Hand-over note after the visit to a small tackle firm. They build to order for single carp anglers, and want a radio-controlled catamaran bait boat: it carries bait and a rig out from the bank, drops them on command and comes back. They expect about 60 a year, and do their own repairs.

**What it must do**
- Carry 0.5 kg of bait, with room for at least a litre, and drop it all at one command.
- Keep the bait out of the water until then.
- Go out 250 m and back in about ten minutes, and run for an hour on a charge.
- Turn on the spot and back out of weed. A propeller stopped by weed must not burn anything or take away the radio or the drop.
- Keep fingers away from the propellers.
- Show white light ahead and red astern at night.
- Stay afloat with a flooded hull and an empty well, so that it can be fetched.

**Limits**
- No larger than 450 x 300 x 220 mm with everything on it, to fit their carry bag.
- No more than 2.5 kg without bait.
- Lifted with one hand. The lifting point takes 50 N.
- Fresh water, rain and air up to 30 °C.

**What it must work with**
- The anglers' chargers, which are for 7.4 V lithium packs. Packs come out for charging without tools.
- An ordinary six-channel 2.4 GHz handset that can mix channels.

**Repairs**
- Anything that wears, or that weed can break, must be replaceable with hand tools.

**Who makes it**
- A plastics printing shop with a small machining bench. Its largest printer takes 300 mm each way, and one fitter does all the assembly.

# The design

Positions are x from the centreline, y aft from the bow tip and z up from the keels, in mm.

## What the lake and the hand ask

1. **Loads.** The bait weighs 5 N. I estimate the empty boat at 1.9 kg, but float it on paper at 2.1 kg, with every print taken as solid. Loaded, that is 2.6 kg or 26 N, so the 50 N lift is nearly double. Out and back is 500 m in 600 s, or 0.83 m/s; I aim for 1 m/s.

## A bait well between two hulls

2. **Hulls.** Each is 61 wide, at 201 centres. At a draught of 76 the pair displaces about 2 x 39 cm² x 33 cm = 2.6 litres. The tunnel roof is at 80, so the bait lies just above still water. Using the full 300 width would float the boat higher, but its widest prints would then fill the printer with no edge for a brim. I stop at 270 over the flanges, which leaves too small a freeboard.

3. **Well.** It is open, and sits at y 208, near the middle of the 400 length, so bait hardly changes the trim. Its straight part alone holds 120 x 146 x 70 mm = 1.2 litres. A hopper tipping over the stern would put the bait far aft and sink the stern.

4. **Two doors.** One door over the 114 wide opening would be about 107 wide and hang 21 below the keels. Two doors of 50, hinged at z 86, end about 36 above them. They are solid ABS, which only just sinks. They fall until they meet the roof's edge, and the angler pushes them shut from below.

5. **Release.** A spring-loaded 3 mm steel pin holds each door without current. A servo would also work, but needs a linkage to both pins. Bait puts 2.5 N x 22 / 40.5 = 1.4 N on the pin. As the pin leaves the catch, 8 mm of spring compression at 0.32 N/mm gives 2.5 N, the O-ring about 0.5 N and friction about 1.1 N: 4.1 N together. The solenoid is rated 7.5 N at 4 mm, and I count 5.6 N on a spent pack. A hood over the catches keeps bait out of their nip.

## Steering without a rudder

6. **Two propellers.** A single propeller with a rudder can't turn a boat on the spot. Two shafts 201 apart can, by running in opposite directions.

7. **Drive line.** Each 380-size motor gives 12 mN m at 8,000 rpm. I estimate that the 30 mm propeller takes 10 at a standstill and 9 at speed. Its 14 mm pitch advances 1.87 m/s without slip, which leaves nearly half for slip at 1 m/s. A stall gives 53 mN m. Taken as a 1.99 mm round at its flat, the shaft's stub then sees 16 x 53 / (π x 1.99³) = 34 MPa, which is low for stainless steel. A double ball-and-pin coupling takes up 0.4 of offset. Greased bronze bearings carry the shaft, since small steel ball bearings would rust.

8. **Pods.** A printed pod with a grille and slots surrounds each propeller, and a stainless plate closes it astern. Gaps are 5.6 in the grille, 4 in the slots and 6.5 round the plate's ring. The ring's eye is 19 wide, and left open it would let a finger in to the blades, about 8 ahead of it. The plate's crossed spokes therefore run on across the eye, which leaves gaps of 6.1 and costs a little thrust. Fine weed and line can still get in.

9. **Weed.** A resettable fuse in each motor's own circuit holds 3 A and trips from 5.1 A; I expect about 6 A in a stall. A thermal switch on the can opens at 95 °C for smaller overloads. Radio, solenoids and lamps stay live. On a 30 °C day I estimate the can at 30 + 11 (hull air) + 5 W x 7 K/W = 76 °C. A bent 2 mm aluminium mount helps to shed that heat.

## Two packs, low in the bow

10. **Supply.** Two 7.4 V, 3.4 Ah packs hold 50 Wh. At 34 W they last 1.5 h. Packs of 2.6 Ah, with cells of the same size, would last 1.1 h, but only when new and run quite flat. The well fills the middle, and one pack in one hull would make the boat list. Each pack feeds its own motor, while radio and lamps draw on either. The packs sit forward to balance the motors, and lean 40° aft so that they draw out through the hatches.

11. **Leads.** Power leads are 1.5 mm² and signal leads 0.25 mm². All but the packs' own run clear of the packs' way out. The deck's leads end in plugs under the hatches, so the deck lifts off. The receiver sits 28 above the loaded waterline, for range.

## Keeping water out of a printed boat

12. **Shell.** Sixty a year doesn't carry moulds, so hull and deck are printed in ABS with a 1.6 skin and sealed with epoxy. PLA would soften near the motors. At 400 long neither fits the printer whole; each is split into four, so that a failed print loses less. The hull's seams lie under water: a spigot laps 12 inside the next section in epoxy. Without the spigot, only the skin's 1.6 edge would seal.

13. **Deck joint.** It lies at z 123, above the water. Twelve M3 screws close it on silicone sponge squeezed from 2 to 1.3. Six more, from below, seal the well's foot to the tunnel roof. Each hatch has its own gasket and two hand knobs.

14. **Handle.** It spans the well, with screws 174 apart. As a simple beam with a 20 x 13 crown, it sees 50 x 174 / 4 / 563 = 4 MPa.

15. **Foam.** Twenty-five slabs make 0.81 litres and lift about 0.79 kg. I estimate the flooded boat at 0.75 kg in water.

## Making

- **Filament-printed ABS:** hull, deck, handle, hatches, knobs, doors, pods, trays and brackets.
- **Powder-printed PA12:** propellers, whose blades then need no supports.
- **Laser-cut:** stainless guards; aluminium mounts, then bent and anodised; sponge gaskets and foam.
- **Turned:** brass tubes, couplings and pin guides; bronze bearings; stainless shafts and release pins.
- **Wire:** stainless hinge rods and springs.
- **Circuit boards:** one switch board and four lamp boards.
- **Bought:** motors, solenoids, packs, speed controllers, receiver, main switch, lamps, seals, inserts and screws.

## Assembly and service

1. Glue the hull sections and melt in the inserts.
2. Slide each stern tube into its post in epoxy. Slip the motor mount over the tube's head, which holds it in line, glue the foam into the bows and screw the mount down.
3. Fit the pods, push shafts and propellers in from astern, tighten the set screws and add the guards.
4. Fit the other foam, battery trays, plug shelves, stern lamps and electronics.
5. Build up the deck with doors, latch, bow lamps, main switch and handle.
6. Lay the gaskets, lower the deck and tighten its 18 screws.
7. Strap in the packs and connect the plugs through the hatches, then close these with their knobs.

To change a propeller, take off the guard, loosen the set screw through the hatch and draw the shaft out astern. Hinge rods draw out aft, once the deck is off, to change a door.

## Check against the brief

- **Size:** met, 400 x 270 x 196.5, and still met at 216.5 high with the roof raised.
- **Mass:** 1.9 kg estimated, to be weighed.
- **Bait room:** met, over 1.2 litres.
- **0.5 kg carried, bait dry:** about 4 mm of freeboard in still water if the boat floats level, to be tested. Missed in ripples, which will wet the doors. The tunnel roof and all above it must rise by 20, to 216.5 over all: that gives 24 of freeboard, less 1 for each 41 g of added print, and has to be tried in ripples. Each further 41 g sinks the boat 1 mm. The hull's lines, fittings and wire runs have to be redrawn for this: with the lean of their sides kept, the hulls would each be 2 x 20 x tan 3.4° = 2.4 narrower under water. That would lose 2 x 0.24 x 7.6 x 33 cm = 120 cm³ and sink the boat 120 / 41 = 3 more, which leaves 21 of the 24. The model that follows has neither the raised roof nor the third foam slabs and screwed bearings named below, and must not be released without them.
- **Drop at one command:** to be tested; one channel fires both solenoids. Nothing reports that the doors have opened.
- **Rig:** not shown. Its weight is in none of these sums and comes off the freeboard, so the firm has to name it. Its line must leave through the 0.8 gap between the doors and run aft under the tunnel roof; led over the deck, it would thread the boat on the line after the drop. This way of loading has to be worked out and tried before release.
- **250 m and back in ten minutes:** speed and radio reach to be tested.
- **One hour:** to be tested; 2 x 7.4 x 3.4 / 34 = 1.5 h by calculation, which leaves about a third for ageing and for packs that aren't run flat.
- **Turning and backing:** to be tested on the water.
- **Stopped propeller:** trip times and temperatures to be tested.
- **Fingers:** to be tested with a test finger, which is 12 thick and must reach no blade. Between the spokes, the guard's eye passes 2 x (9.5 - 1.5 x 1.41) / 2.41 = 6.1, and the other gaps are 6.5 at most.
- **Lights:** met, seven white ahead and six red astern.
- **Flooded boat:** to be tested; the margin is only about 40 g, and thicker stern tubes would take most of it. A third foam slab must go over each pod, where the raised roof makes room: 2 x 4.1 x 6.4 x 2 cm = 105 cm³, which lifts about 0.1 kg more.
- **50 N lift:** to be tested. The handle sees only 4 MPa, but the inserts and the deck's thin skin need a trial pull.
- **Fresh water, rain, 30 °C:** to be tested. The shell relies on its epoxy coat, and the after bearing has only grease against the water.
- **Packs, chargers, handset:** met; 7.4 V packs that come out without tools, though a charger may need a lead for their XT30 plugs, and a six-channel receiver, which must be bought to suit the handset's protocol.
- **Repairs:** met for propellers, guards, pods and doors. A new motor must also be soldered to its leads. Missed for the shaft bearings, which need heat to draw out. They must screw into the stern tube instead, on locked fine threads; its 0.9 wall is thin for that, so a thicker tube has to be worked out. On both sides together, 1 more of wall takes about 30 g off the flooded boat's margin.
- **60 a year, 300 mm printer:** met for the printer; the largest print is 270. The yearly number isn't shown: it means a boat every six days, and the hours that one boat takes on the printers and from the one fitter must first be added up.

design.py (build123d, millimetres) builds the pieces and their assembly, and ends with product, the parts list, where each made piece names the folder of its shop programs. Its other words: bodies: what moves as one, the first standing still; joins: how the copies of a body hold; joints: a tree, each at 0 in the pose drawn; stops: copies that meet at the end of a range; springs: their two ends; cables: drawn only; order: each copy with the way it comes from, and how far; show: about six seconds of the product at work; carries: the load of its use; yearly: how many are made in a year; spec: the ratings, loads, sizes and flows of such a product; drives: what moves each axis; tools: tool points with their payload. Part 1 of 3:

FILE: design.py
"""Radio-controlled catamaran bait boat, printed in ABS. x to port, y aft from the bow flange, z up from the keels."""

import functools
import math

from build123d import *


SIDES = (1, -1)  # port, starboard
AFT, AHEAD, UP, DOWN = (0, 1, 0), (0, -1, 0), (0, 0, 1), (0, 0, -1)

# Plan and deck joint
LENGTH, BEAM, WALL = 400, 262, 2
SKIN = 1.6  # of hull, deck and well
FLANGE, FLANGE_T, FLANGE_R, JOINT_Z = 4, 2, 0.5, 123
BOW_Y, STERN_Y = FLANGE, LENGTH - FLANGE
BOW_W, FLARE_Y, BOW_R, STERN_R = 206, 82, 5, 2.5
WELL_Y = 208  # the middle of well, hatches and handle
SEAMS_Y = {"hull": (100, WELL_Y, 314), "deck": (114, WELL_Y, 314)}  # each is printed in four sections and glued
SECTIONS = ("Bow", "Fore", "After", "Stern")
LEDGE, LEDGE_T = 9.5, 3.5  # the flanges run on inboard and carry the gasket
GROOVE_IN, GROOVE_W, DECK_GASKET_W = 5.75, 4.5, 3.5
GASKET_T, GASKET_SET = 2, 1.3  # soft sponge, free and squeezed by 35 %, which takes 30 kPa
LOCATORS_Y, LOCATOR_L, LOCATOR_T, LOCATOR_H, LOCATOR_PLAY = (130, 298), 12, 2.5, 5, 0.3  # tongues that lead the deck into the hull
END_PITCH, SIDE_SCREWS_Y = 91.5, (108, 284, 345)
FLANGE_BOSS_D, FLANGE_BOSS_H, POCKET_FOOT_D, POCKET_D = 7.5, 4, 7, 10
FLANGE_SLOT_W, FLANGE_SLOT_L = 3.6, 4.2  # ISO 273 coarse, and longer across the beam to take up the prints' shrinkage
FLANGE_SCREWS = [(k * END_PITCH, y) for y in (BOW_Y, STERN_Y) for k in (1, 0, -1)] + [(s * BEAM / 2, y) for y in SIDE_SCREWS_Y for s in SIDES]

# Hulls and tunnel
HULL_X, KNUCKLE_Z, SIDE_LEAN = 100.5, 100.5, 3.4
HULL_W = BEAM - 2 * HULL_X
KEEL_W, CHINE_R = 30, 8
FOREFOOT_Y, FOREFOOT_RISE = 90, 3  # the keel lifts toward the stem, degrees
ROOF_Z, ROOF_Y, ROOF_BOW_Z, ROOF_BOW_Y, ROOF_R = 80, 90, 96.5, 7.5, 2
BOW_CHAMFER, STEM_R = 1, 0.8
WATERLINES = [  # z, stem x, stem width, stem y, shoulder y, fullness
    (-2, 100.5, 2.4, 28, 94, 2.5),
    (28, 100.5, 2.6, 17, 90, 2.2),
    (55, 100, 3, 11, 87, 1.5),
    (78, 99.5, 4.5, 8, 86, 0.7),
    (104, 98.7, 9, 6, 87, 0.1),
]
POST_W, POST_L, RUN_ANGLE = 14, 8, 30  # under water each hull tapers to a stern post, along which the propeller's stream runs either way
RIM_W, RIM_T = 5, 2  # gluing rims in hull and deck
LAP_L, LAP_T, LAP_GAP, LAP_Z = 12, 1.3, 0.2, 110  # each hull section's spigot laps inside the next one's skin, in epoxy, up to this height
LAP_TAPER, LAP_TAPER_L = 0.4, 2  # the spigot's lead-in
DOWELS = {"hull": [(125.5, 115)], "deck": [(124, 127.5), (64, 153)]}  # x, z
DOWEL_D, DOWEL_L, DOWEL_BOSS_D = 2, 10, 7.5
GLUE_GAP, LEAD_IN = 0.1, 0.3

# Deck
SKIRT_Z, DECK_Z = 130.5, 165
SIDE_SLOPE, BOW_SLOPE, STERN_SLOPE = 30, 19, 60
BROW_R, DECK_R = 70, 1.5
BOSS_Y, BOSS_Z, BOSS_R, BOSS_FLANK, BOSS_BLEND = 19, 154, 6.5, 57, 7
HEADLAMP_Z, HEADLAMP_D, HEADLAMP_BORE, HEADLAMP_Y, HEADLAMP_FLANGE_T = 146, 8, 9, 28, 1.5
RECESS_X, RECESS_Z, RECESS_W, RECESS_H, RECESS_Y, RECESS_BACK, RECESS_R = 95, 139, 24, 7, 42, 3, 0.5
BOW_LAMP_D, BOW_LAMP_Z, BOW_LAMP_PITCH = 3, 137.5, 8
STERN_LAMP_D, STERN_LAMP_Z, STERN_LAMP_PITCH, STERN_HOLE_D = 5, 106, 15, 8
HOLDER_T, HOLDER_PLAY = 3.5, 0.5  # the three bushes go in together with this play, which the epoxy fills
SWITCH_X, SWITCH_Z, SWITCH_D, SWITCH_L, SWITCH_TAG_L, SWITCH_TRAVEL = 74, 146.5, 16, 24, 6, 1.5
SWITCH_BEZEL_D, SWITCH_GLAND_D, SWITCH_GLAND_L = 20, 18.6, 0.8  # an O-ring 16 x 1 under the bezel, squeezed by 20 %

# Bait well; its after end mirrors the fore end
WELL_W, WELL_L, WELL_MOUTH_R = 120, 146, 5
WELL_FOOT, WELL_FOOT_H = 3, 6
LAND_Z = ROOF_Z + WALL  # round the well the tunnel roof is thicker, and carries the gasket
WELL_Z = LAND_Z + GASKET_SET
DROP_W, DROP_L = WELL_W - 2 * WELL_FOOT, WELL_L - 2 * WELL_FOOT
COAMING, COAMING_H = 8.5, 8
WELL_SCREWS = [(s * x, WELL_Y + y) for x, y in ((65, -41.5), (65, 41.5), (32, 78)) for s in SIDES]
WELL_LUG_D, WELL_LUG_H, WELL_STOP_D = 11, 8, 6.4
KERB_X, KERB_H, KERB_PLAY, KERB_L = 70, 2.5, 0.5, 14  # kerb and beam keep the tunnel roof up against the well's gasket
ROOF_BEAM_T, ROOF_BEAM_H, ROOF_BEAM_END_H = 4, 18, 8

# Hatches, knobs, handle
HATCH_X, HATCH_W, HATCH_L, HATCH_TOP, HATCH_R = 100, 65, 130, 6.5, 4
HATCH_RIM_W, HATCH_RIM_L, HATCH_RIM, HATCH_RIM_H, HATCH_RIM_R = 59, 124, 3, 3, 4.5
HATCH_PLAY, HATCH_LIFT = 0.3, 0.5
HATCH_FRAME_T, HATCH_FRAME_H, HATCH_FRAME_PLAY = 2.2, 11, 1.5  # stiffening frame that reaches down through the opening
KNOB_Y, TAB_W, TAB_T, TAB_BLEND = 76, 14, 4.5, 4
KNOB_D, KNOB_H, KNOB_NECK_D, KNOB_NECK_H, KNOB_BLEND, KNOB_FLUTES = 18.5, 9, 11.5, 3.5, 1.5, 16
KNOB_BOLT_L, KNOB_INSERT_L, KNOB_TURNS = 20, 8, 11
HANDLE_W, HANDLE_CROWN_W, HANDLE_H, HANDLE_SHOULDER_H, HANDLE_T = 30, 20, 31.5, 19, 13
HANDLE_L, HANDLE_FOOT_L, HANDLE_SEAT_H, HANDLE_SEAT_D, HANDLE_POCKET_D = 188, 16, 4, 8, 9.5
HANDLE_SCREWS = [(s * 9, k * 87) for k in (-1, 1) for s in SIDES]
HANDLE_R, HANDLE_INSERT_L = 2, 6

HINGE_X, HINGE_Z, ROD_D, ROD_L, ROD_SEAT = 50.5, 86, 2, 156, 3  # the rod stands out aft, for pliers
ROD_Y = WELL_Y - DROP_L / 2 - ROD_SEAT
DOOR_T, DOOR_GAP, KNUCKLE_L, DOOR_RIB_H = 2.5, 0.4, 10, 10
DOOR_R, DOOR_W, DOOR_L = HINGE_Z - ROOF_Z, HINGE_X - DOOR_GAP, DROP_L - 2 * DOOR_GAP
DOOR_OPEN = math.degrees(2 * math.atan((DROP_W / 2 - HINGE_X) / DOOR_R))  # it meets the edge of the roof
DOOR_LIFT = math.degrees((WELL_Z - ROOF_Z - DOOR_T) / DOOR_W)  # it meets the nib
LUG_W, LUG_L, LUG_H, LUG_R = 12, 16, 4, 3.5
PIN_X, PIN_Z, PIN_D, PIN_PLAY, PIN_STROKE = 10, 100, 3, 0.05, 4
CATCH_W, CATCH_T, CATCH_Z, CATCH_RAMP, CATCH_BITE = PIN_X + 5, 4.5, PIN_Z + 8, 30, 2.5
HOOD_PLAY, HOOD_SLOPE, HOOD_R = 1.5, 45, 1.5  # the hood keeps this play round the catches, and over the doors' ribs
GUIDE_Y, GUIDE_D, GUIDE_L, GUIDE_FLANGE_D, GUIDE_FLANGE_T = WELL_Y + DROP_L / 2, 7, 10, 9, 1.5
SEAL_BORE, SEAL_CORD, GLAND_D, GLAND_L = 2.8, 1, 4.6, 1.4
WASHER_D, WASHER_T, WASHER_SEAT_D = 7, 0.5, 7.1  # ISO 7089 M3
LATCH_Y, LATCH_W, LATCH_H, LATCH_T, LATCH_SCREW_X, SHELF_T = GUIDE_Y + GUIDE_L, 61, 14, 3, 26, 2.5
PIN_POINT, PIN_NOSE = 0.8, GUIDE_L + LATCH_T + DOOR_GAP + CATCH_BITE
COLLAR_D, COLLAR_T = 7, 1.5
SPRING_D, SPRING_WIRE, SPRING_COILS, SPRING_FREE, SPRING_FITTED = 6.5, 0.5, 8, 16.5, 11
TAIL_D, NECK_D, NECK_L, BUTTON_L, TAIL_FLOAT = 4, 2, 2, 1.5, 0.5  # the pin's button floats in the plunger's T-slot, so that only the guide steers the pin
NECK_AT = COLLAR_T + SPRING_FITTED + WALL
MAGNET_W, MAGNET_H, MAGNET_L, MAGNET_YOKE, MAGNET_HOLES = 19, 22, 30, 1.5, [(6.5, 9), (-6.5, 23)]
COIL_D, COIL_L, PLUNGER_D, PLUNGER_TIP_D, PLUNGER_CONE, PLUNGER_IN, PLUNGER_OUT = 18.4, 25, 8, 2, 60, 16, 8
COLLAR_Y = LATCH_Y + LATCH_T
SEAT_Y = COLLAR_Y + COLLAR_T + SPRING_FITTED
PLUNGER_Y = COLLAR_Y + NECK_AT + TAIL_FLOAT
MAGNET_Y = PLUNGER_Y + PLUNGER_OUT

# Drives
SHAFT_Z = 26
MOTOR_Y, MOTOR_D, MOTOR_L = 244, 27.7, 38  # size 380 face: pilot 10, two M2.5 at 17
MOTOR_PILOT_D, MOTOR_HOLE_X, MOTOR_SHAFT_D, MOTOR_SHAFT_L, MOTOR_TAG_X, ARMATURE_D = 10, 8.5, 2.3, 13.8, 10, 17
TAG_T, TAG_W, TAG_L = 0.6, 3, 4.5
TRIP_Y, TRIP_W, TRIP_L, TRIP_T, TRIP_PITCH = MOTOR_Y - 21, 8, 20, 4, 4  # a thermal switch on the can, in one of the motor's leads
TIE_W, TIE_T, TIE_HEAD = 2.5, 1, (4.5, 4.5, 3.5)
PTC_W, PTC_T, PTC_H, PTC_PITCH, PTC_WIRE, PTC_LEG_L = 7, 3, 9, 5, 0.8, 15  # a resettable fuse in the same lead
PTC_X, PTC_Y, PTC_LUG_Z, PTC_LUG_W, PTC_SLOT_H = 78.5, 168, 50, 10, 8  # it stands on its legs beside the wetted skin, away from the motor's heat
PTC_Z = PTC_LUG_Z - PTC_SLOT_H + PTC_LEG_L
MOUNT_Z, MOUNT_T, MOUNT_R, MOUNT_W, MOUNT_L = 8, 2, 2, 32, 45
MOUNT_LEG_W, MOUNT_TAPER = 14, (32, 38)  # the after leg is narrow, so that a key reaches the motor's screws
MOUNT_SCREWS = [(s * 10.5, y) for y in (11, 27) for s in SIDES]
HEAD_D, HEAD_L, HEAD_NOSE_D, HEAD_NOSE_L, HEAD_BEARING_L, GALLERY_D = 11, 14, 9.5, 3, 6, 4.4  # the tube's head: seal, fore bearing and grease gallery
LIP_SEAL_D, LIP_SEAL_L, LIP_SEAL_AT, NIPPLE_D, NIPPLE_AT, NIPPLE_LEAN = 7, 2, 2, 4, 13, 45
SNAP_WIRE, SNAP_GAP, SNAP_GROOVE_D, SNAP_GROOVE_W = 0.8, 4, 7.9, 0.9  # DIN 7993 B 7, ahead of the seal
HEAD_Y = MOTOR_Y + MOUNT_L - HEAD_NOSE_L
TUBE_Y, TUBE_D, TUBE_L = HEAD_Y + HEAD_NOSE_L + HEAD_L, 8, 70
BUSH_SEAT_D, BUSH_PLAY, BUSH_L, BUSH_FLANGE_D, BUSH_FLANGE_T = 6.2, 0.04, 7, 7.6, 1
GREASE_WAY_W, GREASE_WAY_SPAN, GREASE_VENT_W, GREASE_VENT_DEPTH = 1, 4.4, 1.5, 0.4  # along the after bush's bore, and across its thrust face
SHAFT_Y, SHAFT_D, SHAFT_PLAY, SHAFT_L, SHAFT_THREAD_L = 278.5, 3, 0.04, 105, 9.5
STUB_PLAY, STUB_L, STUB_CONE_L, FLAT_DEPTH, FLAT_L = 0.02, 6.3, 1, 0.3, 5.5  # the flat lies on a stub as thin as the motor's shaft, clear of the seal's lip
HEAD_WASHER_D, HEAD_WASHER_T, END_FLOAT = 9, 0.8, 0.1
COUPLING_D, CUP_L, CUP_SOCKET_L, CUP_SLOT_W, CUP_SLOT_L, CUP_SCREW_AT = 9, 14, 7, 2.05, 5, 3.5
BALL_D, BALL_PLAY, BALL_NECK_D, BALL_SPAN, BALL_IN, BALL_TIP, CROSS_PIN_D, CROSS_PIN_L = 6, 0.08, 4, 12, 3, 2.2, 2, 10
SHAFT_CUP_Y = HEAD_Y - END_FLOAT - HEAD_WASHER_T
BALL_Y = SHAFT_CUP_Y - CUP_L + BALL_IN - BALL_SPAN / 2
MOTOR_CUP_Y = 2 * BALL_Y - SHAFT_CUP_Y
NUT_Y = TUBE_Y + TUBE_L + BUSH_FLANGE_T + END_FLOAT + WASHER_T
NUT_H = 2.4
PROP_PITCH, PROP_BLADES, PROP_HUB_D, PROP_HUB_L, PROP_INSERT_L, PROP_BORE = 14, 3, 8, 13, 6, 3.92
BLADE = [(3, 6, 1.8), (6, 9, 1.5), (9, 11, 1.3), (11.5, 10.5, 1.1), (13.7, 7.5, 1), (15, 3, 0.9)]  # radius, chord, thickness

# Propeller pods and guards
POD_Y, POD_Z, POD_L, POD_GAP = 371, 52, 23, 0.2
POD_R = 1  # the rim round the guard plate
POD_SCREWS = [(0, 16), (0, -16)]  # from the shaft
INTAKE_W, INTAKE_L, INTAKE_AT, INTAKE_PITCH = 4, 9, 8.5, 6.5  # water inlets
GRILLE_BAR, GRILLE_PITCH = 1.4, 7  # the pod's mouth faces ahead on both sides of the stern post
GUARD_T, GUARD_INSET, GUARD_TOP, GUARD_R = 1, 2.4, 51.5, 3
GUARD_EYE_D, GUARD_RING_D, GUARD_WINDOW_D, GUARD_SPOKE = 19, 25, 38, 3
GUARD_TOP_SLOT = (22.5, 9.2, 3.2)  # height, length, width
GUARD_ARCS = [(24, 38, 31, 3.2), (22.2, -66, 37, 2)]  # radius, start, sweep, width
GUARD_SCREWS = [(22.3, 12), (-22.3, 12), (0, -21.2)]
GUARD_HOLE_D, GUARD_BOSS_D, GUARD_BOSS_L, GUARD_PILOT_D = 2.4, 4.4, 8, 1.7

# Supply, radio and buoyancy
PACK_T, PACK_W, PACK_L, PACK_PLAY = 20, 38, 68, 0.3
CRADLE_Y, CRADLE_Z, CRADLE_LEAN = 87, 22, 40  # the packs lie well forward, to trim the boat level; each leans aft toward its hatch, and draws straight out
CRADLE_T, CRADLE_WALL, CRADLE_H, CRADLE_SCREW_Y = 3.5, 1.6, 40, 11
PACK_FOOT = CRADLE_T + GASKET_T  # on a sponge pad
STRAP_W, STRAP_T, STRAP_LAP, STRAP_PLAY = 12, 1.5, 25, 0.5
PACK_LEAD_Y = 12.5  # aft of the strap
BAY_X, BAY_Y, BAY_Z, BAY_W, BAY_L, BAY_T, BAY_SINK = 78, 202, 100, 12, 104, 5, 2  # the shelf for plugs and fuse, a finger's length under the hatch
BAY_SEAT_Z = BAY_Z + BAY_T - BAY_SINK
DECK_SOCKET_Y, PACK_SOCKET_Y, FUSE_Y, MOTOR_SOCKET_Y = 162, 190, 215, 246
FUSE_EAR, FUSE_LEAD_Y, FUSE_HOLDER_W, FUSE_HOLDER_L, FUSE_HOLDER_H = 14, 5, 9, 20, 14
BAY_SCREWS_Y, BAY_POST_X, BAY_POST_T, BAY_ARM_T = (178, FUSE_Y + FUSE_EAR), 69, 4, 7
EYE_Y, HULL_EYE, DECK_EYE = (145, 272), (124.7, 106, 8), (69, 137, 12)  # x, z, and a bore that passes the plug
XT_W, XT_T, XT_H, XT_PITCH, XT_HOLE_D = 10.2, 5.2, 7, 5, 1.8  # XT30
PH_PITCH, PH_T, PH_H, PH_GRIP = 2, 4.5, 6, 2.5  # JST PH
XH_PITCH, XH_WAYS, XH_T, XH_H, XH_GRIP = 2.5, 6, 5.75, 7, 3  # JST XH
XH_W = (XH_WAYS + 1) * XH_PITCH
CONTACT_GRIP = 0.04
TRAY_Y, TRAY_Z, TRAY_W, TRAY_L, TRAY_T = 96, 89, 156, 62, 2
TRAY_SCREWS = [(s * 45, y) for y in (-6, 24) for s in SIDES]
BOARD_W, BOARD_L, BOARD_T, BOARD_POST = 78, 54, 1.6, 6
BOARD_SCREWS = [(s * 35, k * 23) for k in (-1, 1) for s in SIDES]
BOARD_Z = TRAY_Z + TRAY_T + BOARD_POST
PACK_SOCKETS = {"J1": (23, 19), "J2": (-23, 19)}  # male, while the controllers' are female: no lead fits a socket of another kind
ESC_SOCKETS = {"J4": (31, 6.5), "J5": (-31, 6.5)}
POWER_SOCKETS = {**PACK_SOCKETS, **ESC_SOCKETS}
LOOM_SOCKETS = {"J3": (34, -9.5), "J7": (-34, -9.5)}
SIGNAL_SOCKETS = {"J6": (0, -22, 4), "J8": (24, -22, 2), "J9": (-24, -22, 2)}  # radio, stern lamps; x, y, ways
ESC_X, ESC_Y, ESC_W, ESC_L, ESC_H = 64, -4, 24, 34, 12
RADIO_W, RADIO_H, RADIO_T, RADIO_Z = 36, 22, 12, 26
SERVO_PLUG, CHANNEL_X = (2.6, 7.8, 14), (12, -12, 2, -2)  # throttles, doors, lights
BOW_STRIP, STERN_STRIP = (24, 13, 3.5), (42, 15, 3.5)  # lamp boards: length, height, lamps above the middle
LEAD_PITCH, LEAD_EDGE = 4.2, 2  # holes for the lamp boards' leads
LEG_PITCH, LEG_L, LEG_HOLE_D, LAMP_FLANGE_T = 2.54, 3, 0.9, 1
FLOAT_NOSE_Y, FLOAT_END_Y, FLOAT_W, FLOAT_T, FLOAT_Z, FLOAT_LAYERS = 36, 68, 30, 20, 12, 5
MID_FLOAT_W, MID_FLOAT_L, MID_FLOAT_END_Y, MID_FLOAT_LAYERS, BRIDGE_FLOAT_Y = 36, 56, 197, 2, 29  # between pack and motor, and ahead of the receiver
STERN_FLOAT_W, STERN_FLOAT_L, STERN_FLOAT_END_Y, STERN_FLOAT_LAYERS = 41, 64, 386, 2  # with the other slabs 0.8 litres, which float a flooded boat

# Fasteners
CLEAR = {2: 2.4, 2.5: 2.9, 3: 3.4, 4: 4.5}
INSERT_L, BOSS_D = 4, 8
SINK_D, HEX_HEAD_H = 6.9, 2.8  # ISO 10642 M3, ISO 4017 M4
SINK = (SINK_D - 6.72) / 2  # a countersunk head lies this far under the face


def sin(angle):
    return math.sin(math.radians(angle))


def cos(angle):
    return math.cos(math.radians(angle))


def tan(angle):
    return math.tan(math.radians(angle))


BASE, TOP = (Align.CENTER, Align.CENTER, Align.MIN), (Align.CENTER, Align.CENTER, Align.MAX)


def across(y, x=0, z=0):
    """The cross-section at y: sketch x to port, sketch y up; it faces the bow."""
    return Plane((x, y, z), x_dir=(1, 0, 0), z_dir=AHEAD)


def astern(y, x=0, z=0):
    """The cross-section at y, facing aft: sketch x to starboard, sketch y up."""
    return Plane((x, y, z), x_dir=(-1, 0, 0), z_dir=AFT)


def slope(side):
    """The deck's sloping side under the middle of its hatch."""
    origin = (side * HATCH_X, WELL_Y, SKIRT_Z + (BEAM / 2 - HATCH_X) * tan(SIDE_SLOPE))
    return Plane(origin, x_dir=(cos(SIDE_SLOPE), 0, -side * sin(SIDE_SLOPE)), z_dir=(side * sin(SIDE_SLOPE), 0, cos(SIDE_SLOPE)))


SWITCH_SEAT = Plane((SWITCH_X, STERN_Y - (SWITCH_Z - SKIRT_Z) / tan(STERN_SLOPE), SWITCH_Z), x_dir=(-1, 0, 0), z_dir=(0, sin(STERN_SLOPE), cos(STERN_SLOPE)))
KNOB_SEATS = [slope(s).location * Pos(0, k * KNOB_Y) for s in SIDES for k in (-1, 1)]
POD_SEATS = [astern(POD_Y, s * HULL_X, SHAFT_Z).location * Pos(p) for s in SIDES for p in POD_SCREWS]
MOUNT_SEATS = [Pos(s * HULL_X + x, MOTOR_Y + y, MOUNT_Z) for s in SIDES for x, y in MOUNT_SCREWS]
PACK_SEATS = [Location((s * HULL_X, CRADLE_Y, CRADLE_Z), (-CRADLE_LEAN, 0, 0)) for s in SIDES]
PACK_WAY = (0, sin(CRADLE_LEAN), cos(CRADLE_LEAN))
CRADLE_SEATS = [seat * Pos(0, k * CRADLE_SCREW_Y) for seat in PACK_SEATS for k in (-1, 1)]
TRAY_SEATS = [Pos(x, TRAY_Y + y, TRAY_Z) for x, y in TRAY_SCREWS]
BAY_SEATS = [Pos(s * BAY_X, y, BAY_Z) for s in SIDES for y in BAY_SCREWS_Y]
FLANGE_SEATS = [Pos(x, y, JOINT_Z) for x, y in FLANGE_SCREWS]
WELL_SEATS = [Location((x, y, WELL_Z), (180, 0, 0)) for x, y in WELL_SCREWS]
HANDLE_SEATS = [Pos(x, WELL_Y + y, DECK_Z) for x, y in HANDLE_SCREWS]
LATCH_SEATS = [astern(LATCH_Y, s * LATCH_SCREW_X, PIN_Z).location for s in SIDES]
BOARD_SEATS = [Pos(x, TRAY_Y + y, BOARD_Z) for x, y in BOARD_SCREWS]
STERN_FLOAT_SEATS = [  # over each pod, and across the tunnel roof
    Location((s * x, STERN_FLOAT_END_Y - length / 2, z + k * FLOAT_T), (0, 0, turn))
    for x, length, z, turn in ((HULL_X, STERN_FLOAT_L, POD_Z + SKIN, 0), (STERN_FLOAT_L / 2 + 0.5, STERN_FLOAT_W, ROOF_Z + SKIN, 90)) for s in SIDES for k in range(STERN_FLOAT_LAYERS)]
ROOF_RISE = (ROOF_BOW_Z - ROOF_Z) / (ROOF_Y - ROOF_BOW_Y - SKIN)  # inside the hull
BILGE_FLOAT_SEATS = [Pos(s * HULL_X, MID_FLOAT_END_Y - MID_FLOAT_L / 2, FLOAT_Z + k * FLOAT_T) for s in SIDES for k in range(MID_FLOAT_LAYERS)]
BRIDGE_FLOAT_SEATS = [Location((k * (MID_FLOAT_L + 1), BRIDGE_FLOAT_Y, ROOF_Z + SKIN + (ROOF_Y - BRIDGE_FLOAT_Y) * ROOF_RISE), (-math.degrees(math.atan(ROOF_RISE)), 0, 90)) for k in (1, 0, -1)]
DOWEL_SEATS = {whole: [astern(y, s * x, z).location for y in SEAMS_Y[whole] for x, z in places for s in SIDES] for whole, places in DOWELS.items()}


# ---------------------------------------------------------------- outer forms


def both_sides(half):
    return [*half, *[(-x, y) for x, y in reversed(half)]]


def plan(inset, z, round_stern=True):
    """The outline of the body at the deck joint, moved in by inset."""
    flare = math.degrees(math.atan((BEAM - BOW_W) / 2 / (FLARE_Y - BOW_Y)))
    half = [(BOW_W / 2 - inset * tan(45 - flare / 2), BOW_Y + inset), (BEAM / 2 - inset, FLARE_Y + inset * tan(flare / 2)), (BEAM / 2 - inset, STERN_Y - inset)]
    with BuildSketch(Plane.XY.offset(z), mode=Mode.PRIVATE) as outline:
        Polygon(*both_sides(half), align=None)
        fillet(outline.vertices().group_by(Axis.Y)[0], max(BOW_R - inset, 2))
        if round_stern:
            fillet(outline.vertices().group_by(Axis.Y)[-1], max(STERN_R - inset, 1))
    return outline.sketch


def band(outer, inner, z):
    """A strip that follows the deck joint, between two insets."""
    return plan(outer, z) - plan(inner, z)


def flange(inner, z):
    """Either flange of the deck joint, from an inset outward; its upper edge is rounded."""
    with BuildPart(mode=Mode.PRIVATE) as strip:
        extrude(band(-FLANGE, inner, z), FLANGE_T)
        fillet(strip.faces().sort_by(Axis.Z)[-1].outer_wire().edges(), FLANGE_R)
    return strip.part


def half_width(z):
    return HULL_W / 2 - (KNUCKLE_Z - z) * tan(SIDE_LEAN)


def hull_section(inset, top, plane):
    """One hull's cross-section about its keel, up to the height top."""
    keel = KEEL_W / 2 - inset * tan(22.5)
    chine_z = inset + (half_width(inset) - inset - keel) / (1 - tan(SIDE_LEAN))
    side = [(HULL_W / 2 - inset, KNUCKLE_Z), (HULL_W / 2 - inset, top)] if top > KNUCKLE_Z else [(half_width(top) - inset, top)]
    with BuildSketch(plane, mode=Mode.PRIVATE) as section:
        Polygon(*both_sides([(keel, inset), (half_width(chine_z) - inset, chine_z), *side]), align=None)
        fillet(section.vertices().filter_by(lambda v: v.Y < chine_z + 1), CHINE_R - inset)
    return section.sketch


def waterline(z, stem_x, stem_w, stem_y, shoulder_y, fullness, inset):
    """The port bow at one height: two arcs from the stem, run out past the hull's sides."""
    run_out, ends = 25, []
    with BuildSketch(Plane.XY.offset(z), mode=Mode.PRIVATE) as line:
        with BuildLine():
            for side in SIDES:
                stem, shoulder = Vector(stem_x + side * stem_w / 2, stem_y), Vector(HULL_X + side * half_width(z), shoulder_y)
                along = (shoulder - stem).normalized()
                inward = Vector(-along.Y, along.X) * side
                nose, far = stem + (inward + along * 3) * inset, shoulder + along * run_out + inward * (inset + 1.8 * fullness)
                ThreePointArc(nose, (stem + shoulder) / 2 + inward * (inset - fullness), far)
                Polyline(far, (far.X + side * run_out, far.Y), (far.X + side * run_out, LENGTH), (HULL_X, LENGTH))
                ends.append(nose)
            Line(*ends)
        make_face()
        if not inset:
            fillet(line.vertices().sort_by(Axis.Y)[:2], STEM_R)
    return line.sketch


@functools.cache
def hull_form(inset):
    """The lower body as one solid; with an inset, the room inside it."""
    step, end, roof = KNUCKLE_Z + inset, STERN_Y - inset, ROOF_Z + inset
    with BuildPart(mode=Mode.PRIVATE) as topsides:
        extrude(plan(inset, step, round_stern=False), JOINT_Z - KNUCKLE_Z)
        if not inset:
            chamfer(topsides.edges().group_by(Axis.Z)[0].filter_by(lambda e: e.center().Y < FLARE_Y), BOW_CHAMFER)
    with BuildPart(mode=Mode.PRIVATE) as form:
        extrude(hull_section(inset, step, across(0, HULL_X)), end, AFT)
        loft([waterline(*row, inset) for row in WATERLINES], mode=Mode.INTERSECT)
        with BuildSketch(Plane.YZ):
            Polygon((0, inset + FOREFOOT_Y * tan(FOREFOOT_RISE)), (0, -1), (FOREFOOT_Y + 1 / tan(FOREFOOT_RISE), inset - 1), align=None)
            with Locations((POD_Y - inset, POD_Z + inset)):
                Rectangle(2 * POD_L, 2 * POD_Z, align=(Align.MIN, Align.MAX))
        extrude(amount=BEAM, mode=Mode.SUBTRACT)
        with BuildSketch(Plane((HULL_X, POD_Y, POD_Z + inset))):  # the run
            post = POST_W / 2 - inset / cos(RUN_ANGLE)
            Polygon((post, 0), (HULL_W, (post - HULL_W) / tan(RUN_ANGLE)), (HULL_W, 0), align=None)
            mirror(about=Plane.YZ)
        extrude(amount=2 * POD_Z, dir=DOWN, mode=Mode.SUBTRACT)
        mirror(about=Plane.YZ)
        with BuildSketch(Plane.YZ):
            nose = ROOF_BOW_Y + inset
            Polygon((nose, step), (nose, ROOF_BOW_Z + inset), (ROOF_Y, roof), (end, roof), (end, step), align=None)
        extrude(amount=HULL_X - 1, both=True)
        add(topsides.part)
        if not inset:
            under_roof = form.edges().filter_by(lambda e: ROOF_Z - 0.1 < (e @ 0.5).Z < ROOF_BOW_Z and abs((e @ 0.5).X) < HULL_X)
            fillet(under_roof.filter_by(lambda e: abs((e % 0.5).Y) > 0.8), ROOF_R)
            fillet(form.faces().sort_by(Axis.Y)[-1].edges().filter_by(lambda e: e.center().Z < JOINT_Z - 1), STERN_R)
    return form.part


def boss_section(inset, y):
    """The headlamp boss: a ridge with a round crest."""
    crest = BOSS_Z - BOSS_R + (BOSS_R - inset) / cos(BOSS_FLANK)
    foot = (crest - SKIRT_Z) / tan(BOSS_FLANK)
    with BuildSketch(across(y), mode=Mode.PRIVATE) as section:
        Polygon((-foot, SKIRT_Z), (foot, SKIRT_Z), (0, crest), align=None)
        fillet(section.vertices().sort_by(Axis.Y)[-1], BOSS_R - inset)
    return section.sketch


def sheer(inset):
    """The deck seen from the side."""
    top, bow, stern = DECK_Z - inset, SKIRT_Z - inset / cos(BOW_SLOPE), SKIRT_Z - inset / cos(STERN_SLOPE)
    with BuildSketch(Plane.YZ, mode=Mode.PRIVATE) as profile:
        after = [(LENGTH, 0), (LENGTH, stern - FLANGE * tan(STERN_SLOPE)), (STERN_Y - (top - stern) / tan(STERN_SLOPE), top)]
        fore = [(BOW_Y + (top - bow) / tan(BOW_SLOPE), top), (0, bow - FLANGE * tan(BOW_SLOPE)), (0, 0)]
        Polygon(*after, *fore, align=None)
        fillet(profile.vertices().group_by(Axis.Y)[-1].sort_by(Axis.X)[0], BROW_R - inset)
    return profile.sketch


@functools.cache
def deck_form(inset):
    """The deck as one solid; with an inset, the room under it."""
    top, eave = DECK_Z - inset, SKIRT_Z - inset / cos(SIDE_SLOPE)
    with BuildPart(mode=Mode.PRIVATE) as form:
        extrude(plan(inset, JOINT_Z - inset), DECK_Z)
        with BuildSketch(across(0)):
            edge = BEAM / 2 + FLANGE
            Polygon(*both_sides([(edge, 0), (edge, eave - FLANGE * tan(SIDE_SLOPE)), (BEAM / 2 - (top - eave) / tan(SIDE_SLOPE), top)]), align=None)
        extrude(amount=LENGTH, dir=AFT, mode=Mode.INTERSECT)
        extrude(sheer(inset), BEAM, both=True, mode=Mode.INTERSECT)
        if inset:
            extrude(boss_section(inset, HEADLAMP_Y), FLARE_Y, AFT)
        else:
            fillet(form.edges().filter_by(lambda e: e.bounding_box().min.Z > SKIRT_Z - 1), DECK_R)
            extrude(boss_section(0, BOSS_Y), FLARE_Y, AFT)
            on_deck = lambda e: abs((e @ 0.5).Z - SKIRT_Z - ((e @ 0.5).Y - BOW_Y) * tan(BOW_SLOPE)) < 0.01
            fillet(form.edges(Select.NEW).filter_by(on_deck).filter_by(lambda e: (e @ 0.5).Y > BOSS_Y + 1), BOSS_BLEND)
            fillet(form.faces().filter_by(Plane.XZ).filter_by(lambda f: abs(f.center().Y - BOSS_Y) < 0.01)[0].edges(), DECK_R)
    return form.part


# ---------------------------------------------------------------- hull and deck


def insert_holes(seats, size=3, length=INSERT_L, spare=1.2):
    """Blind holes for heat-set inserts, sunk along -z of each seat."""
    radius = (size + 1) / 2
    with BuildPart(mode=Mode.PRIVATE) as hole:
        Cylinder(radius, length + spare, align=TOP)
        Cone(radius, radius + LEAD_IN, LEAD_IN, align=TOP)
    return [seat * hole.part for seat in seats]


def dowel_holes(seats):
    """Holes across a seam, with a lead-in on both faces."""
    radius, end = (DOWEL_D + GLUE_GAP) / 2, (DOWEL_L + 1) / 2
    half = [(0, end), (2 * radius, end), (2 * radius, LEAD_IN)]
    hole = turned([*half, (2 * (radius + LEAD_IN), 0), *[(d, -z) for d, z in reversed(half)]])
    return [seat * hole for seat in seats]


def cable_eyes(x, z, bore):
    """Rings on both sides that lead the wires aft."""
    with BuildPart(mode=Mode.PRIVATE) as eyes:
        with Locations(*[astern(y, s * x, z) for y in EYE_Y for s in SIDES]):
            Cylinder(bore / 2 + WALL, RIM_T)
            Cylinder(bore / 2, RIM_T, mode=Mode.SUBTRACT)
    return eyes.part


def row(pitch):
    return [k * pitch for k in (-1, 0, 1)]


def body_section(inset, top, y, roof=ROOF_Z):
    """The cross-section of both hulls and the bridge between them, up to the height top."""
    with BuildSketch(across(y), mode=Mode.PRIVATE) as section:
        with Locations(*[(s * HULL_X, 0) for s in SIDES]):
            add(hull_section(inset, top, Plane.XY))
        with Locations((0, top)):
            Rectangle(2 * HULL_X, top - roof - inset, align=(Align.CENTER, Align.MAX))
    return section.sketch


def hull_rim(seam):
    """The rim ahead of a seam, which carries the spigot; its flank leans 45 degrees, so that it prints without support."""
    foot = RIM_T + RIM_W - 1.5
    with BuildPart(mode=Mode.PRIVATE) as rim:
        extrude(body_section(1, JOINT_Z - 1, seam), foot, AHEAD)
        loft([body_section(inset, JOINT_Z, seam - y) for inset, y in ((1.5, foot), (RIM_W, RIM_T), (RIM_W, 0))], ruled=True, mode=Mode.SUBTRACT)
    return rim.part


def well_room():
    """The room that the deck's well takes in the hull."""
    with BuildPart(mode=Mode.PRIVATE) as room:
        with Locations((0, WELL_Y)):
            Box(WELL_W + 2 * (SKIN + KERB_PLAY), WELL_L, JOINT_Z, align=BASE)
    return room.part


def hull_spigot(seam):
    """It runs unbroken down both sides, round both keels and over the tunnel roof, and has a lead-in; beside the well it lies on the gasket's land."""
    face, roof = SKIN + LAP_GAP, LAND_Z - SKIN if seam == WELL_Y else ROOF_Z
    with BuildPart(mode=Mode.PRIVATE) as spigot:
        loft([body_section(inset, LAP_Z, seam + y, roof) for inset, y in ((face, 0), (face, LAP_L - LAP_TAPER_L), (face + LAP_TAPER, LAP_L))], ruled=True)
        extrude(body_section(face + LAP_T, JOINT_Z, seam, roof), LAP_L, AFT, mode=Mode.SUBTRACT)
        add(well_room(), mode=Mode.SUBTRACT)
    return spigot.part


def well_kerb():
    """The gasket's land, which runs on under the eyes of all six screws; a low kerb across the well's after end, under the latch;
    and a deep beam across its fore end, where there are no screws."""
    reach = WELL_L / 2 + SKIN + KERB_PLAY
    with BuildPart(mode=Mode.PRIVATE) as kerb:
        with BuildSketch(Plane.XY.offset(LAND_Z + KERB_H)):
            with Locations((0, WELL_Y + reach)):
                Rectangle(2 * KERB_X, KERB_L, align=(Align.CENTER, Align.MIN))
            with Locations(*WELL_SCREWS):
                Rectangle(WELL_LUG_D + 2 * KERB_PLAY, WELL_LUG_D + 2 * KERB_PLAY, mode=Mode.SUBTRACT)
        extrude(amount=-KERB_H - 1)
        with BuildSketch(across(WELL_Y - reach, 0, LAND_Z)):
            Polygon(*both_sides([(KERB_X, -1), (KERB_X, ROOF_BEAM_END_H), (KERB_X / 2, ROOF_BEAM_H)]), align=None)
        extrude(amount=ROOF_BEAM_T)
        with Locations((0, WELL_Y - reach - 1, LAND_Z)):
            Box(2 * (KERB_X + WALL), 1 + 2 * reach + KERB_L, WALL - 1, align=(Align.CENTER, Align.MIN, Align.MAX))
    return kerb.part


def shelf_arms():
    """Two arms on each side carry the plug shelf; its leads run under them."""
    inner, outer, arm = BAY_POST_X + BAY_POST_T, BAY_X + BOSS_D / 2, BAY_Z - BAY_ARM_T
    with BuildPart(mode=Mode.PRIVATE) as arms:
        with BuildSketch(*[across(y) for y in BAY_SCREWS_Y]):
            Polygon((BAY_POST_X, ROOF_Z + 1), (inner, ROOF_Z - 5), (inner, arm - 2), (inner + 2, arm), (outer, arm), (outer, BAY_Z), (BAY_POST_X, BAY_Z), align=None)
        extrude(amount=BOSS_D / 2, both=True)
        mirror(about=Plane.YZ)
    return arms.part


@functools.cache
def hull():
    with BuildPart(mode=Mode.PRIVATE) as fittings:  # what stands into the room
        add([hull_rim(seam) for seam in SEAMS_Y["hull"]])
        extrude(band(1, LEDGE, JOINT_Z - LEDGE_T), LEDGE_T + WALL)
        add(well_room(), mode=Mode.SUBTRACT)
        add(shelf_arms())
        for side in SIDES:
            for end, length in ((FLOAT_END_Y, FLOAT_END_Y), (MID_FLOAT_END_Y, MID_FLOAT_L)):  # keelsons under the foam; the fore one runs into the stem
                with Locations((side * HULL_X, end, FLOAT_Z)):
                    Box(2 * WALL, length, FLOAT_Z, align=(Align.CENTER, Align.MAX, Align.MAX))
            with Locations((side * (PTC_X + PTC_T - PTC_LUG_W / 2), PTC_Y, PTC_LUG_Z)):  # lug for the resettable fuse, with a slot for its legs
                Box(PTC_LUG_W, PTC_LUG_W, PTC_SLOT_H + WALL, align=TOP)
            with BuildSketch(across(PTC_Y, side * PTC_X, PTC_LUG_Z)):
                flank = (PTC_WIRE + GLUE_GAP) / 2
                Polygon(*both_sides([(flank, -PTC_SLOT_H), (flank, -2 * LEAD_IN), (flank + 2 * LEAD_IN, 0)]), align=None)
            extrude(amount=PTC_W / 2, both=True, mode=Mode.SUBTRACT)
            with Locations((side * HULL_X, POD_Y)):  # the stern post is solid
                Box(2 * POST_W, POST_L, POD_Z + 1, align=(Align.CENTER, Align.MAX, Align.MIN))
        with Locations(*DOWEL_SEATS["hull"]):
            Cylinder(DOWEL_BOSS_D / 2 + 0.5, DOWEL_L + 2 * WALL)
        add(cable_eyes(*HULL_EYE))
        add(well_kerb())
        with Locations(*MOUNT_SEATS, *TRAY_SEATS):
            Cylinder(BOSS_D / 2, TRAY_Z - ROOF_Z, align=TOP)
        for seat in CRADLE_SEATS:  # each on a web across the hull, with a limber hole
            x, y, z = seat.position
            with Locations((x, y - WALL, z)):
                Box(HULL_W, WALL, z, align=TOP)
            with Locations(astern(y - WALL, x, SKIN)):
                Cylinder(BOSS_D / 2, WALL, mode=Mode.SUBTRACT)
            with Locations(seat):
                Cylinder(BOSS_D / 2, INSERT_L + 3, align=TOP)
        with Locations(*[(x, y, ROOF_Z + 1) for x, y in WELL_SCREWS]):  # stops that set the gasket's squeeze
            Cylinder(WELL_STOP_D / 2, WELL_Z - ROOF_Z - 1, align=BASE)
    with BuildPart(mode=Mode.PRIVATE) as body:
        add(hull_form(0))
        add(hull_form(SKIN) - fittings.part, mode=Mode.SUBTRACT)
        add(flange(1, JOINT_Z - FLANGE_T))
        with Locations(*[(x, y, JOINT_Z - FLANGE_T - FLANGE_BOSS_H) for x, y in FLANGE_SCREWS]):
            Cylinder(FLANGE_BOSS_D / 2, FLANGE_BOSS_H + FLANGE_T / 2, align=BASE)
        extrude(band(GROOVE_IN - GROOVE_W / 2, GROOVE_IN + GROOVE_W / 2, JOINT_Z - GASKET_SET), GASKET_T, mode=Mode.SUBTRACT)
        with BuildSketch(Plane.XY.offset(ROOF_Z - 1)):
            with Locations((0, WELL_Y)):
                RectangleRounded(DROP_W, DROP_L, 1)
        extrude(amount=WALL + 2, mode=Mode.SUBTRACT)
        with Locations(*[Location((x, y, ROOF_Z), (180, 0, 0)) for x, y in WELL_SCREWS]):
            CounterSinkHole(CLEAR[3] / 2, SINK_D / 2, 2 * WALL + 1, 90)
        for side in SIDES:
            with Locations(*[astern(STERN_Y, side * HULL_X + x, STERN_LAMP_Z) for x in row(STERN_LAMP_PITCH)]):
                Hole(STERN_HOLE_D / 2, 2 * WALL)
            with Locations(astern(POD_Y, side * HULL_X, SHAFT_Z)):
                CounterSinkHole((TUBE_D + GLUE_GAP) / 2, TUBE_D / 2 + 0.5, POST_L + 1, 90)
        add(dowel_holes(DOWEL_SEATS["hull"]), mode=Mode.SUBTRACT)
        add(insert_holes(FLANGE_SEATS, spare=0.7), mode=Mode.SUBTRACT)
        add(insert_holes(CRADLE_SEATS, spare=INSERT_L), mode=Mode.SUBTRACT)  # right through their bosses
        add(insert_holes([*MOUNT_SEATS, *TRAY_SEATS, *POD_SEATS, *BAY_SEATS]), mode=Mode.SUBTRACT)
    return body.part

def catch_hood():
    """The catches roll toward each other as the doors fall. This hood on the well's after wall keeps the bait out of their nip,
    and sheds it off its roof; its back carries the pin guides"""
    half, skirt, back = DOOR_GAP + CATCH_W + HOOD_PLAY, ROOF_Z + DOOR_RIB_H + HOOD_PLAY, WELL_Y + WELL_L / 2 + SKIN / 2
    fore, eave = GUIDE_Y - DOOR_GAP - CATCH_T - HOOD_PLAY, CATCH_Z + HOOD_PLAY

    def lean_to(fore, eave, back):
        return [(fore, skirt), (back, skirt), (back, eave + (back - fore) * tan(HOOD_SLOPE)), (fore, eave)]

    with BuildPart(mode=Mode.PRIVATE) as hood:
        with BuildSketch(Plane.YZ):
            Polygon(*lean_to(fore - SKIN, eave + SKIN * tan(45 - HOOD_SLOPE / 2), back), align=None)
        extrude(amount=half + SKIN, both=True)
        fillet(hood.edges().filter_by(lambda e: e.center().Y < GUIDE_Y and e.center().Z > skirt + 1), HOOD_R)
        with BuildSketch(Plane.YZ):
            Polygon(*lean_to(fore, eave, GUIDE_Y), align=None)
        extrude(amount=half, both=True, mode=Mode.SUBTRACT)
        with Locations((0, GUIDE_Y, skirt)):  # the back runs on down into the well's foot
            Box(2 * (half + SKIN), WELL_FOOT, WELL_FOOT, align=(Align.CENTER, Align.MIN, Align.MAX))
    return hood.part


@functools.cache
def deck():
    well_end = WELL_Y + WELL_L / 2
    with BuildPart(mode=Mode.PRIVATE) as fittings:  # what stands into the room
        with Locations(*[(0, y, JOINT_Z) for y in SEAMS_Y["deck"] if y != WELL_Y]):
            Box(BEAM, 2 * RIM_T, DECK_Z - JOINT_Z, align=BASE)
        add(deck_form(RIM_W), mode=Mode.SUBTRACT)
        for seat in DOWEL_SEATS["deck"]:  # blocks that run up and out into the skin
            with Locations(seat.position + (math.copysign(WALL / 2, seat.position.X), 0, DOWEL_BOSS_D / 2)):
                Box(DOWEL_BOSS_D + WALL, DOWEL_L + 2 * WALL, 2 * DOWEL_BOSS_D)
        with Locations((0, WELL_Y, DECK_Z - COAMING_H)):
            Box(WELL_W + 2 * COAMING, WELL_L + 2 * COAMING, COAMING_H, align=BASE)
        with Locations(*[(x, y, JOINT_Z - WALL) for x, y in FLANGE_SCREWS]):
            Cylinder(POCKET_D / 2 + WALL, DECK_Z - JOINT_Z, align=BASE)
        with Locations(*HANDLE_SEATS):
            Cylinder(6.5, HANDLE_INSERT_L + 3.5, align=TOP)
        with Locations(*KNOB_SEATS):
            Cylinder(5, KNOB_INSERT_L + 3, align=TOP)
        with BuildSketch(across(RECESS_Y + RECESS_BACK)):  # blocks in the corners of the bow take the lamp recesses
            with Locations(*[(s * (RECESS_X + RECESS_W / 2), RECESS_Z + WALL) for s in SIDES]):
                RectangleRounded(2 * (RECESS_W + WALL), RECESS_H + 4 * WALL, 1)
        extrude(amount=RECESS_Y)
    with BuildPart(mode=Mode.PRIVATE) as body:
        add(deck_form(0))
        with BuildSketch(across(RECESS_Y)):
            with Locations(*[(s * RECESS_X, RECESS_Z) for s in SIDES]):
                SlotOverall(RECESS_W, RECESS_H)
        extrude(amount=RECESS_Y, mode=Mode.SUBTRACT)
        fillet(body.edges(Select.NEW), RECESS_R)
        add(deck_form(SKIN) - fittings.part, mode=Mode.SUBTRACT)
        with Locations(*FLANGE_SEATS):
            pocket = [(POCKET_FOOT_D, 0), (POCKET_FOOT_D, FLANGE_T), (POCKET_D, SKIRT_Z - JOINT_Z + 1), (POCKET_D, DECK_Z)]
            add(turned([(0, 0), *pocket, (0, DECK_Z)]), mode=Mode.SUBTRACT)
        add(flange(LEDGE, JOINT_Z))
        with BuildSketch(Plane.XY.offset(JOINT_Z)):
            with Locations(*FLANGE_SCREWS):
                SlotOverall(FLANGE_SLOT_L, FLANGE_SLOT_W)
        extrude(amount=2 * FLANGE_T, both=True, mode=Mode.SUBTRACT)
        for side in SIDES:  # locating tongues, with a lead-in
            with BuildSketch(*[across(y, side * (BEAM / 2 - LEDGE - LOCATOR_PLAY), JOINT_Z) for y in LOCATORS_Y]):
                tongue = [(1, FLANGE_T), (1, 0), (0, 0), (0, 2 - LOCATOR_H), (-1, -LOCATOR_H), (-LOCATOR_T, -LOCATOR_H), (-LOCATOR_T, FLANGE_T)]
                Polygon(*[(side * x, z) for x, z in tongue], align=None)
            extrude(amount=LOCATOR_L / 2, both=True)

        # Well: walls, a foot that seals on the tunnel roof, and lugs for the screws from below
        with BuildSketch(Plane.XY.offset(WELL_Z)):
            with Locations((0, WELL_Y)):
                RectangleRounded(WELL_W + 2 * SKIN, WELL_L + 2 * SKIN, SKIN + 1)
        extrude(amount=DECK_Z - WELL_Z - 1)
        with Locations(*[(x, y, WELL_Z) for x, y in WELL_SCREWS]):
            Cylinder(WELL_LUG_D / 2, WELL_LUG_H, align=BASE)
        add(cable_eyes(*DECK_EYE))
        with Locations(astern(LATCH_Y, 0, PIN_Z)):  # pad for the latch
            Box(LATCH_W, LATCH_H, LATCH_Y - well_end, align=TOP)
        steps = [(WELL_Z, DROP_W, DROP_L), (WELL_Z + WELL_FOOT_H, DROP_W, DROP_L), (WELL_Z + 2 * WELL_FOOT_H, WELL_W, WELL_L), (DECK_Z + 1, WELL_W, WELL_L)]
        for z, width, length in steps:
            with BuildSketch(Plane((0, WELL_Y, z))):
                RectangleRounded(width, length, 1)
        loft(ruled=True, mode=Mode.SUBTRACT)
        fillet(body.faces().filter_by(Plane.XY).sort_by(Axis.Z)[-1].inner_wires()[0].edges(), WELL_MOUTH_R)
        add(catch_hood())
        with Locations((0, WELL_Y - DROP_L / 2, WELL_Z)):  # nib that stops the doors as they are pushed shut
            Box(2 * LUG_W, 2 * WELL_FOOT, WELL_FOOT, align=BASE)
        for side in SIDES:
            with Locations(astern(LATCH_Y, side * PIN_X, PIN_Z)):
                CounterBoreHole((GUIDE_D + GLUE_GAP) / 2, GUIDE_FLANGE_D / 2 + GLUE_GAP, GUIDE_FLANGE_T, GUIDE_L + 1)
            with Locations(astern(ROD_Y, side * HINGE_X, HINGE_Z)):
                Cylinder((ROD_D + GLUE_GAP) / 2, ROD_L, align=BASE, mode=Mode.SUBTRACT)

            # Hatch rim and opening
            with BuildSketch(slope(side).offset(-1)):
                RectangleRounded(HATCH_RIM_W, HATCH_RIM_L, HATCH_RIM_R)
            extrude(amount=HATCH_RIM_H + 1)
            with BuildSketch(slope(side).offset(HATCH_RIM_H)):
                RectangleRounded(HATCH_RIM_W - 2 * HATCH_RIM, HATCH_RIM_L - 2 * HATCH_RIM, HATCH_RIM_R - HATCH_RIM)
            extrude(amount=-(HATCH_RIM_H + 2 * WALL), mode=Mode.SUBTRACT)

            with Locations(*[across(RECESS_Y, side * RECESS_X + x, BOW_LAMP_Z) for x in row(BOW_LAMP_PITCH)]):
                Cylinder((BOW_LAMP_D + GLUE_GAP) / 2, RECESS_BACK, align=TOP, mode=Mode.SUBTRACT)
        with Locations(across(BOSS_Y, 0, HEADLAMP_Z)):
            CounterBoreHole((HEADLAMP_D + GLUE_GAP) / 2, HEADLAMP_BORE / 2, 4, HEADLAMP_Y - BOSS_Y + 1)
        with Locations(SWITCH_SEAT):
            Hole(SWITCH_D / 2 + GLUE_GAP, 2 * WALL)
        add(dowel_holes(DOWEL_SEATS["deck"]), mode=Mode.SUBTRACT)
        add(insert_holes(WELL_SEATS, spare=2), mode=Mode.SUBTRACT)
        add(insert_holes(LATCH_SEATS), mode=Mode.SUBTRACT)
        add(insert_holes(HANDLE_SEATS, 4, HANDLE_INSERT_L), mode=Mode.SUBTRACT)
        add(insert_holes(KNOB_SEATS, 4, KNOB_INSERT_L), mode=Mode.SUBTRACT)
    return body.part


def section_of(whole, seams, name, spigot=None):
    fore, after = (-1, *seams, LENGTH + 1)[SECTIONS.index(name):][:2]
    with BuildPart() as section:
        add(whole)
        with Locations((0, fore)):
            Box(2 * BEAM, after - fore, 3 * DECK_Z, align=(Align.CENTER, Align.MIN, Align.CENTER), mode=Mode.INTERSECT)
        if spigot:
            add(spigot(after))
    return section.part


def make_bow_hull():
    return section_of(hull(), SEAMS_Y["hull"], "Bow", hull_spigot)


def make_fore_hull():
    return section_of(hull(), SEAMS_Y["hull"], "Fore", hull_spigot)


def make_after_hull():
    return section_of(hull(), SEAMS_Y["hull"], "After", hull_spigot)


def make_stern_hull():
    return section_of(hull(), SEAMS_Y["hull"], "Stern")


def make_bow_deck():
    return section_of(deck(), SEAMS_Y["deck"], "Bow")


def make_fore_deck():
    return section_of(deck(), SEAMS_Y["deck"], "Fore")


def make_after_deck():
    return section_of(deck(), SEAMS_Y["deck"], "After")


def make_stern_deck():
    return section_of(deck(), SEAMS_Y["deck"], "Stern")


def make_deck_gasket():
    with BuildPart() as gasket:
        extrude(band(GROOVE_IN - DECK_GASKET_W / 2, GROOVE_IN + DECK_GASKET_W / 2, 0), GASKET_T)
    return gasket.part


def make_well_gasket():
    with BuildPart() as gasket:
        with BuildSketch():
            RectangleRounded(WELL_W + 2 * SKIN, WELL_L + 2 * SKIN, SKIN + 1)
            with Locations(*[(x, y - WELL_Y) for x, y in WELL_SCREWS]):
                Circle(WELL_LUG_D / 2)
                Circle(WELL_STOP_D / 2 + GLUE_GAP, mode=Mode.SUBTRACT)
            RectangleRounded(DROP_W + 1, DROP_L + 1, 1, mode=Mode.SUBTRACT)
        extrude(amount=GASKET_T)
    return gasket.part


# ---------------------------------------------------------------- hatches and handle


def make_hatch():
    """Its origin lies on the deck's slope."""
    with BuildPart() as hatch:
        with BuildSketch(Plane.XY.offset(HATCH_TOP)) as top:
            RectangleRounded(HATCH_W, HATCH_L, HATCH_R)
            SlotCenterToCenter(2 * KNOB_Y, TAB_W, rotation=90)
            fillet(top.vertices().filter_by(lambda v: abs(v.X) < TAB_W and abs(v.Y) < HATCH_L / 2 + 1), TAB_BLEND)
        extrude(amount=-TAB_T)
        with BuildSketch(Plane.XY.offset(HATCH_LIFT)):
            RectangleRounded(HATCH_W, HATCH_L, HATCH_R)
        extrude(amount=HATCH_TOP - HATCH_LIFT)
        chamfer(hatch.faces().sort_by(Axis.Z)[-1].edges(), 0.4)
        with BuildSketch():
            RectangleRounded(HATCH_RIM_W + 2 * HATCH_PLAY, HATCH_RIM_L + 2 * HATCH_PLAY, HATCH_RIM_R)
        extrude(amount=HATCH_RIM_H + GASKET_SET, mode=Mode.SUBTRACT)
        with BuildSketch(Plane.XY.offset(-HATCH_FRAME_H)):
            inset = HATCH_RIM + HATCH_FRAME_PLAY
            RectangleRounded(HATCH_RIM_W - 2 * inset, HATCH_RIM_L - 2 * inset, HATCH_FRAME_T + 1)
            offset(amount=-HATCH_FRAME_T, mode=Mode.SUBTRACT)
        extrude(amount=HATCH_FRAME_H + HATCH_TOP - 1)
        with Locations((0, -KNOB_Y), (0, KNOB_Y)):
            Cylinder(BOSS_D / 2, HATCH_TOP - 1, align=BASE)  # feet that set the gasket's squeeze
            Hole(CLEAR[4] / 2)
    return hatch.part


def make_hatch_gasket():
    with BuildPart() as gasket:
        with BuildSketch():
            RectangleRounded(HATCH_RIM_W + 2 * HATCH_PLAY, HATCH_RIM_L + 2 * HATCH_PLAY, HATCH_RIM_R)
            RectangleRounded(HATCH_RIM_W - 2 * HATCH_RIM - 2, HATCH_RIM_L - 2 * HATCH_RIM - 2, HATCH_RIM_R - HATCH_RIM, mode=Mode.SUBTRACT)
        extrude(amount=GASKET_T)
    return gasket.part


def make_knob():
    with BuildPart() as knob:
        with Locations((0, 0, KNOB_NECK_H)):
            Cylinder(KNOB_D / 2, KNOB_H - KNOB_NECK_H, align=BASE)
        chamfer(knob.edges().filter_by(GeomType.CIRCLE), 0.6)
        with PolarLocations(KNOB_D / 2 + 0.2, KNOB_FLUTES):
            Cylinder(1, KNOB_H, align=BASE, mode=Mode.SUBTRACT)
        Cylinder(KNOB_NECK_D / 2, KNOB_NECK_H, align=BASE)
        fillet(knob.faces().filter_by(Plane.XY).sort_by(Axis.Z)[1].inner_wires()[0].edges(), KNOB_BLEND)
        with BuildSketch(Plane.XY.offset(KNOB_H)):  # pocket for an ISO 4017 M4 head
            RegularPolygon(3.5 + GLUE_GAP / 2, 6, major_radius=False)
        extrude(amount=-HEX_HEAD_H, mode=Mode.SUBTRACT)
        Hole(2 + GLUE_GAP)
    return knob.part


def make_handle():
    end, toe = HANDLE_L / 2, HANDLE_L / 2 - HANDLE_FOOT_L
    shoulder = end - 9
    with BuildPart() as handle:
        with BuildSketch(Plane.YZ) as arch:
            with BuildLine():
                Polyline((-shoulder, HANDLE_SHOULDER_H), (-end, 5), (-end, 0), (-toe, 0), (-toe + 8, HANDLE_H - HANDLE_T - 6))
                Polyline((shoulder, HANDLE_SHOULDER_H), (end, 5), (end, 0), (toe, 0), (toe - 8, HANDLE_H - HANDLE_T - 6))
                ThreePointArc((-shoulder, HANDLE_SHOULDER_H), (0, HANDLE_H), (shoulder, HANDLE_SHOULDER_H))
                ThreePointArc((-toe + 8, HANDLE_H - HANDLE_T - 6), (0, HANDLE_H - HANDLE_T), (toe - 8, HANDLE_H - HANDLE_T - 6))
            make_face()
            fillet(arch.vertices().filter_by(lambda v: v.Y > 1 and abs(v.X) < end - 1), 8)
            fillet(arch.vertices().filter_by(lambda v: v.Y > 1 and abs(v.X) > end - 0.1), 6)
        extrude(amount=HANDLE_W, both=True)
        with BuildSketch(Plane.XZ) as flanks:
            lean = (HANDLE_W - HANDLE_CROWN_W) / 2 / (HANDLE_H - HANDLE_SHOULDER_H)
            Polygon(*both_sides([(HANDLE_W / 2, -1), (HANDLE_W / 2, HANDLE_SHOULDER_H), (HANDLE_CROWN_W / 2 - lean, HANDLE_H + 1)]), align=None)
            fillet(flanks.vertices().group_by(Axis.Y)[1], 8)
        extrude(amount=HANDLE_L, both=True, mode=Mode.INTERSECT)
        rims = [e for face in handle.faces() if abs(face.center().X) < 0.1 and face.center().Z > 0.1 for e in face.edges() if abs(e.center().X) > 1]
        fillet(rims, HANDLE_R)
        with Locations(*[(x, y, HANDLE_SEAT_H) for x, y in HANDLE_SCREWS]):  # tapered pockets
            Cone(HANDLE_SEAT_D / 2, HANDLE_POCKET_D / 2, HANDLE_SHOULDER_H, align=BASE, mode=Mode.SUBTRACT)
            Hole(CLEAR[4] / 2)
    return handle.part
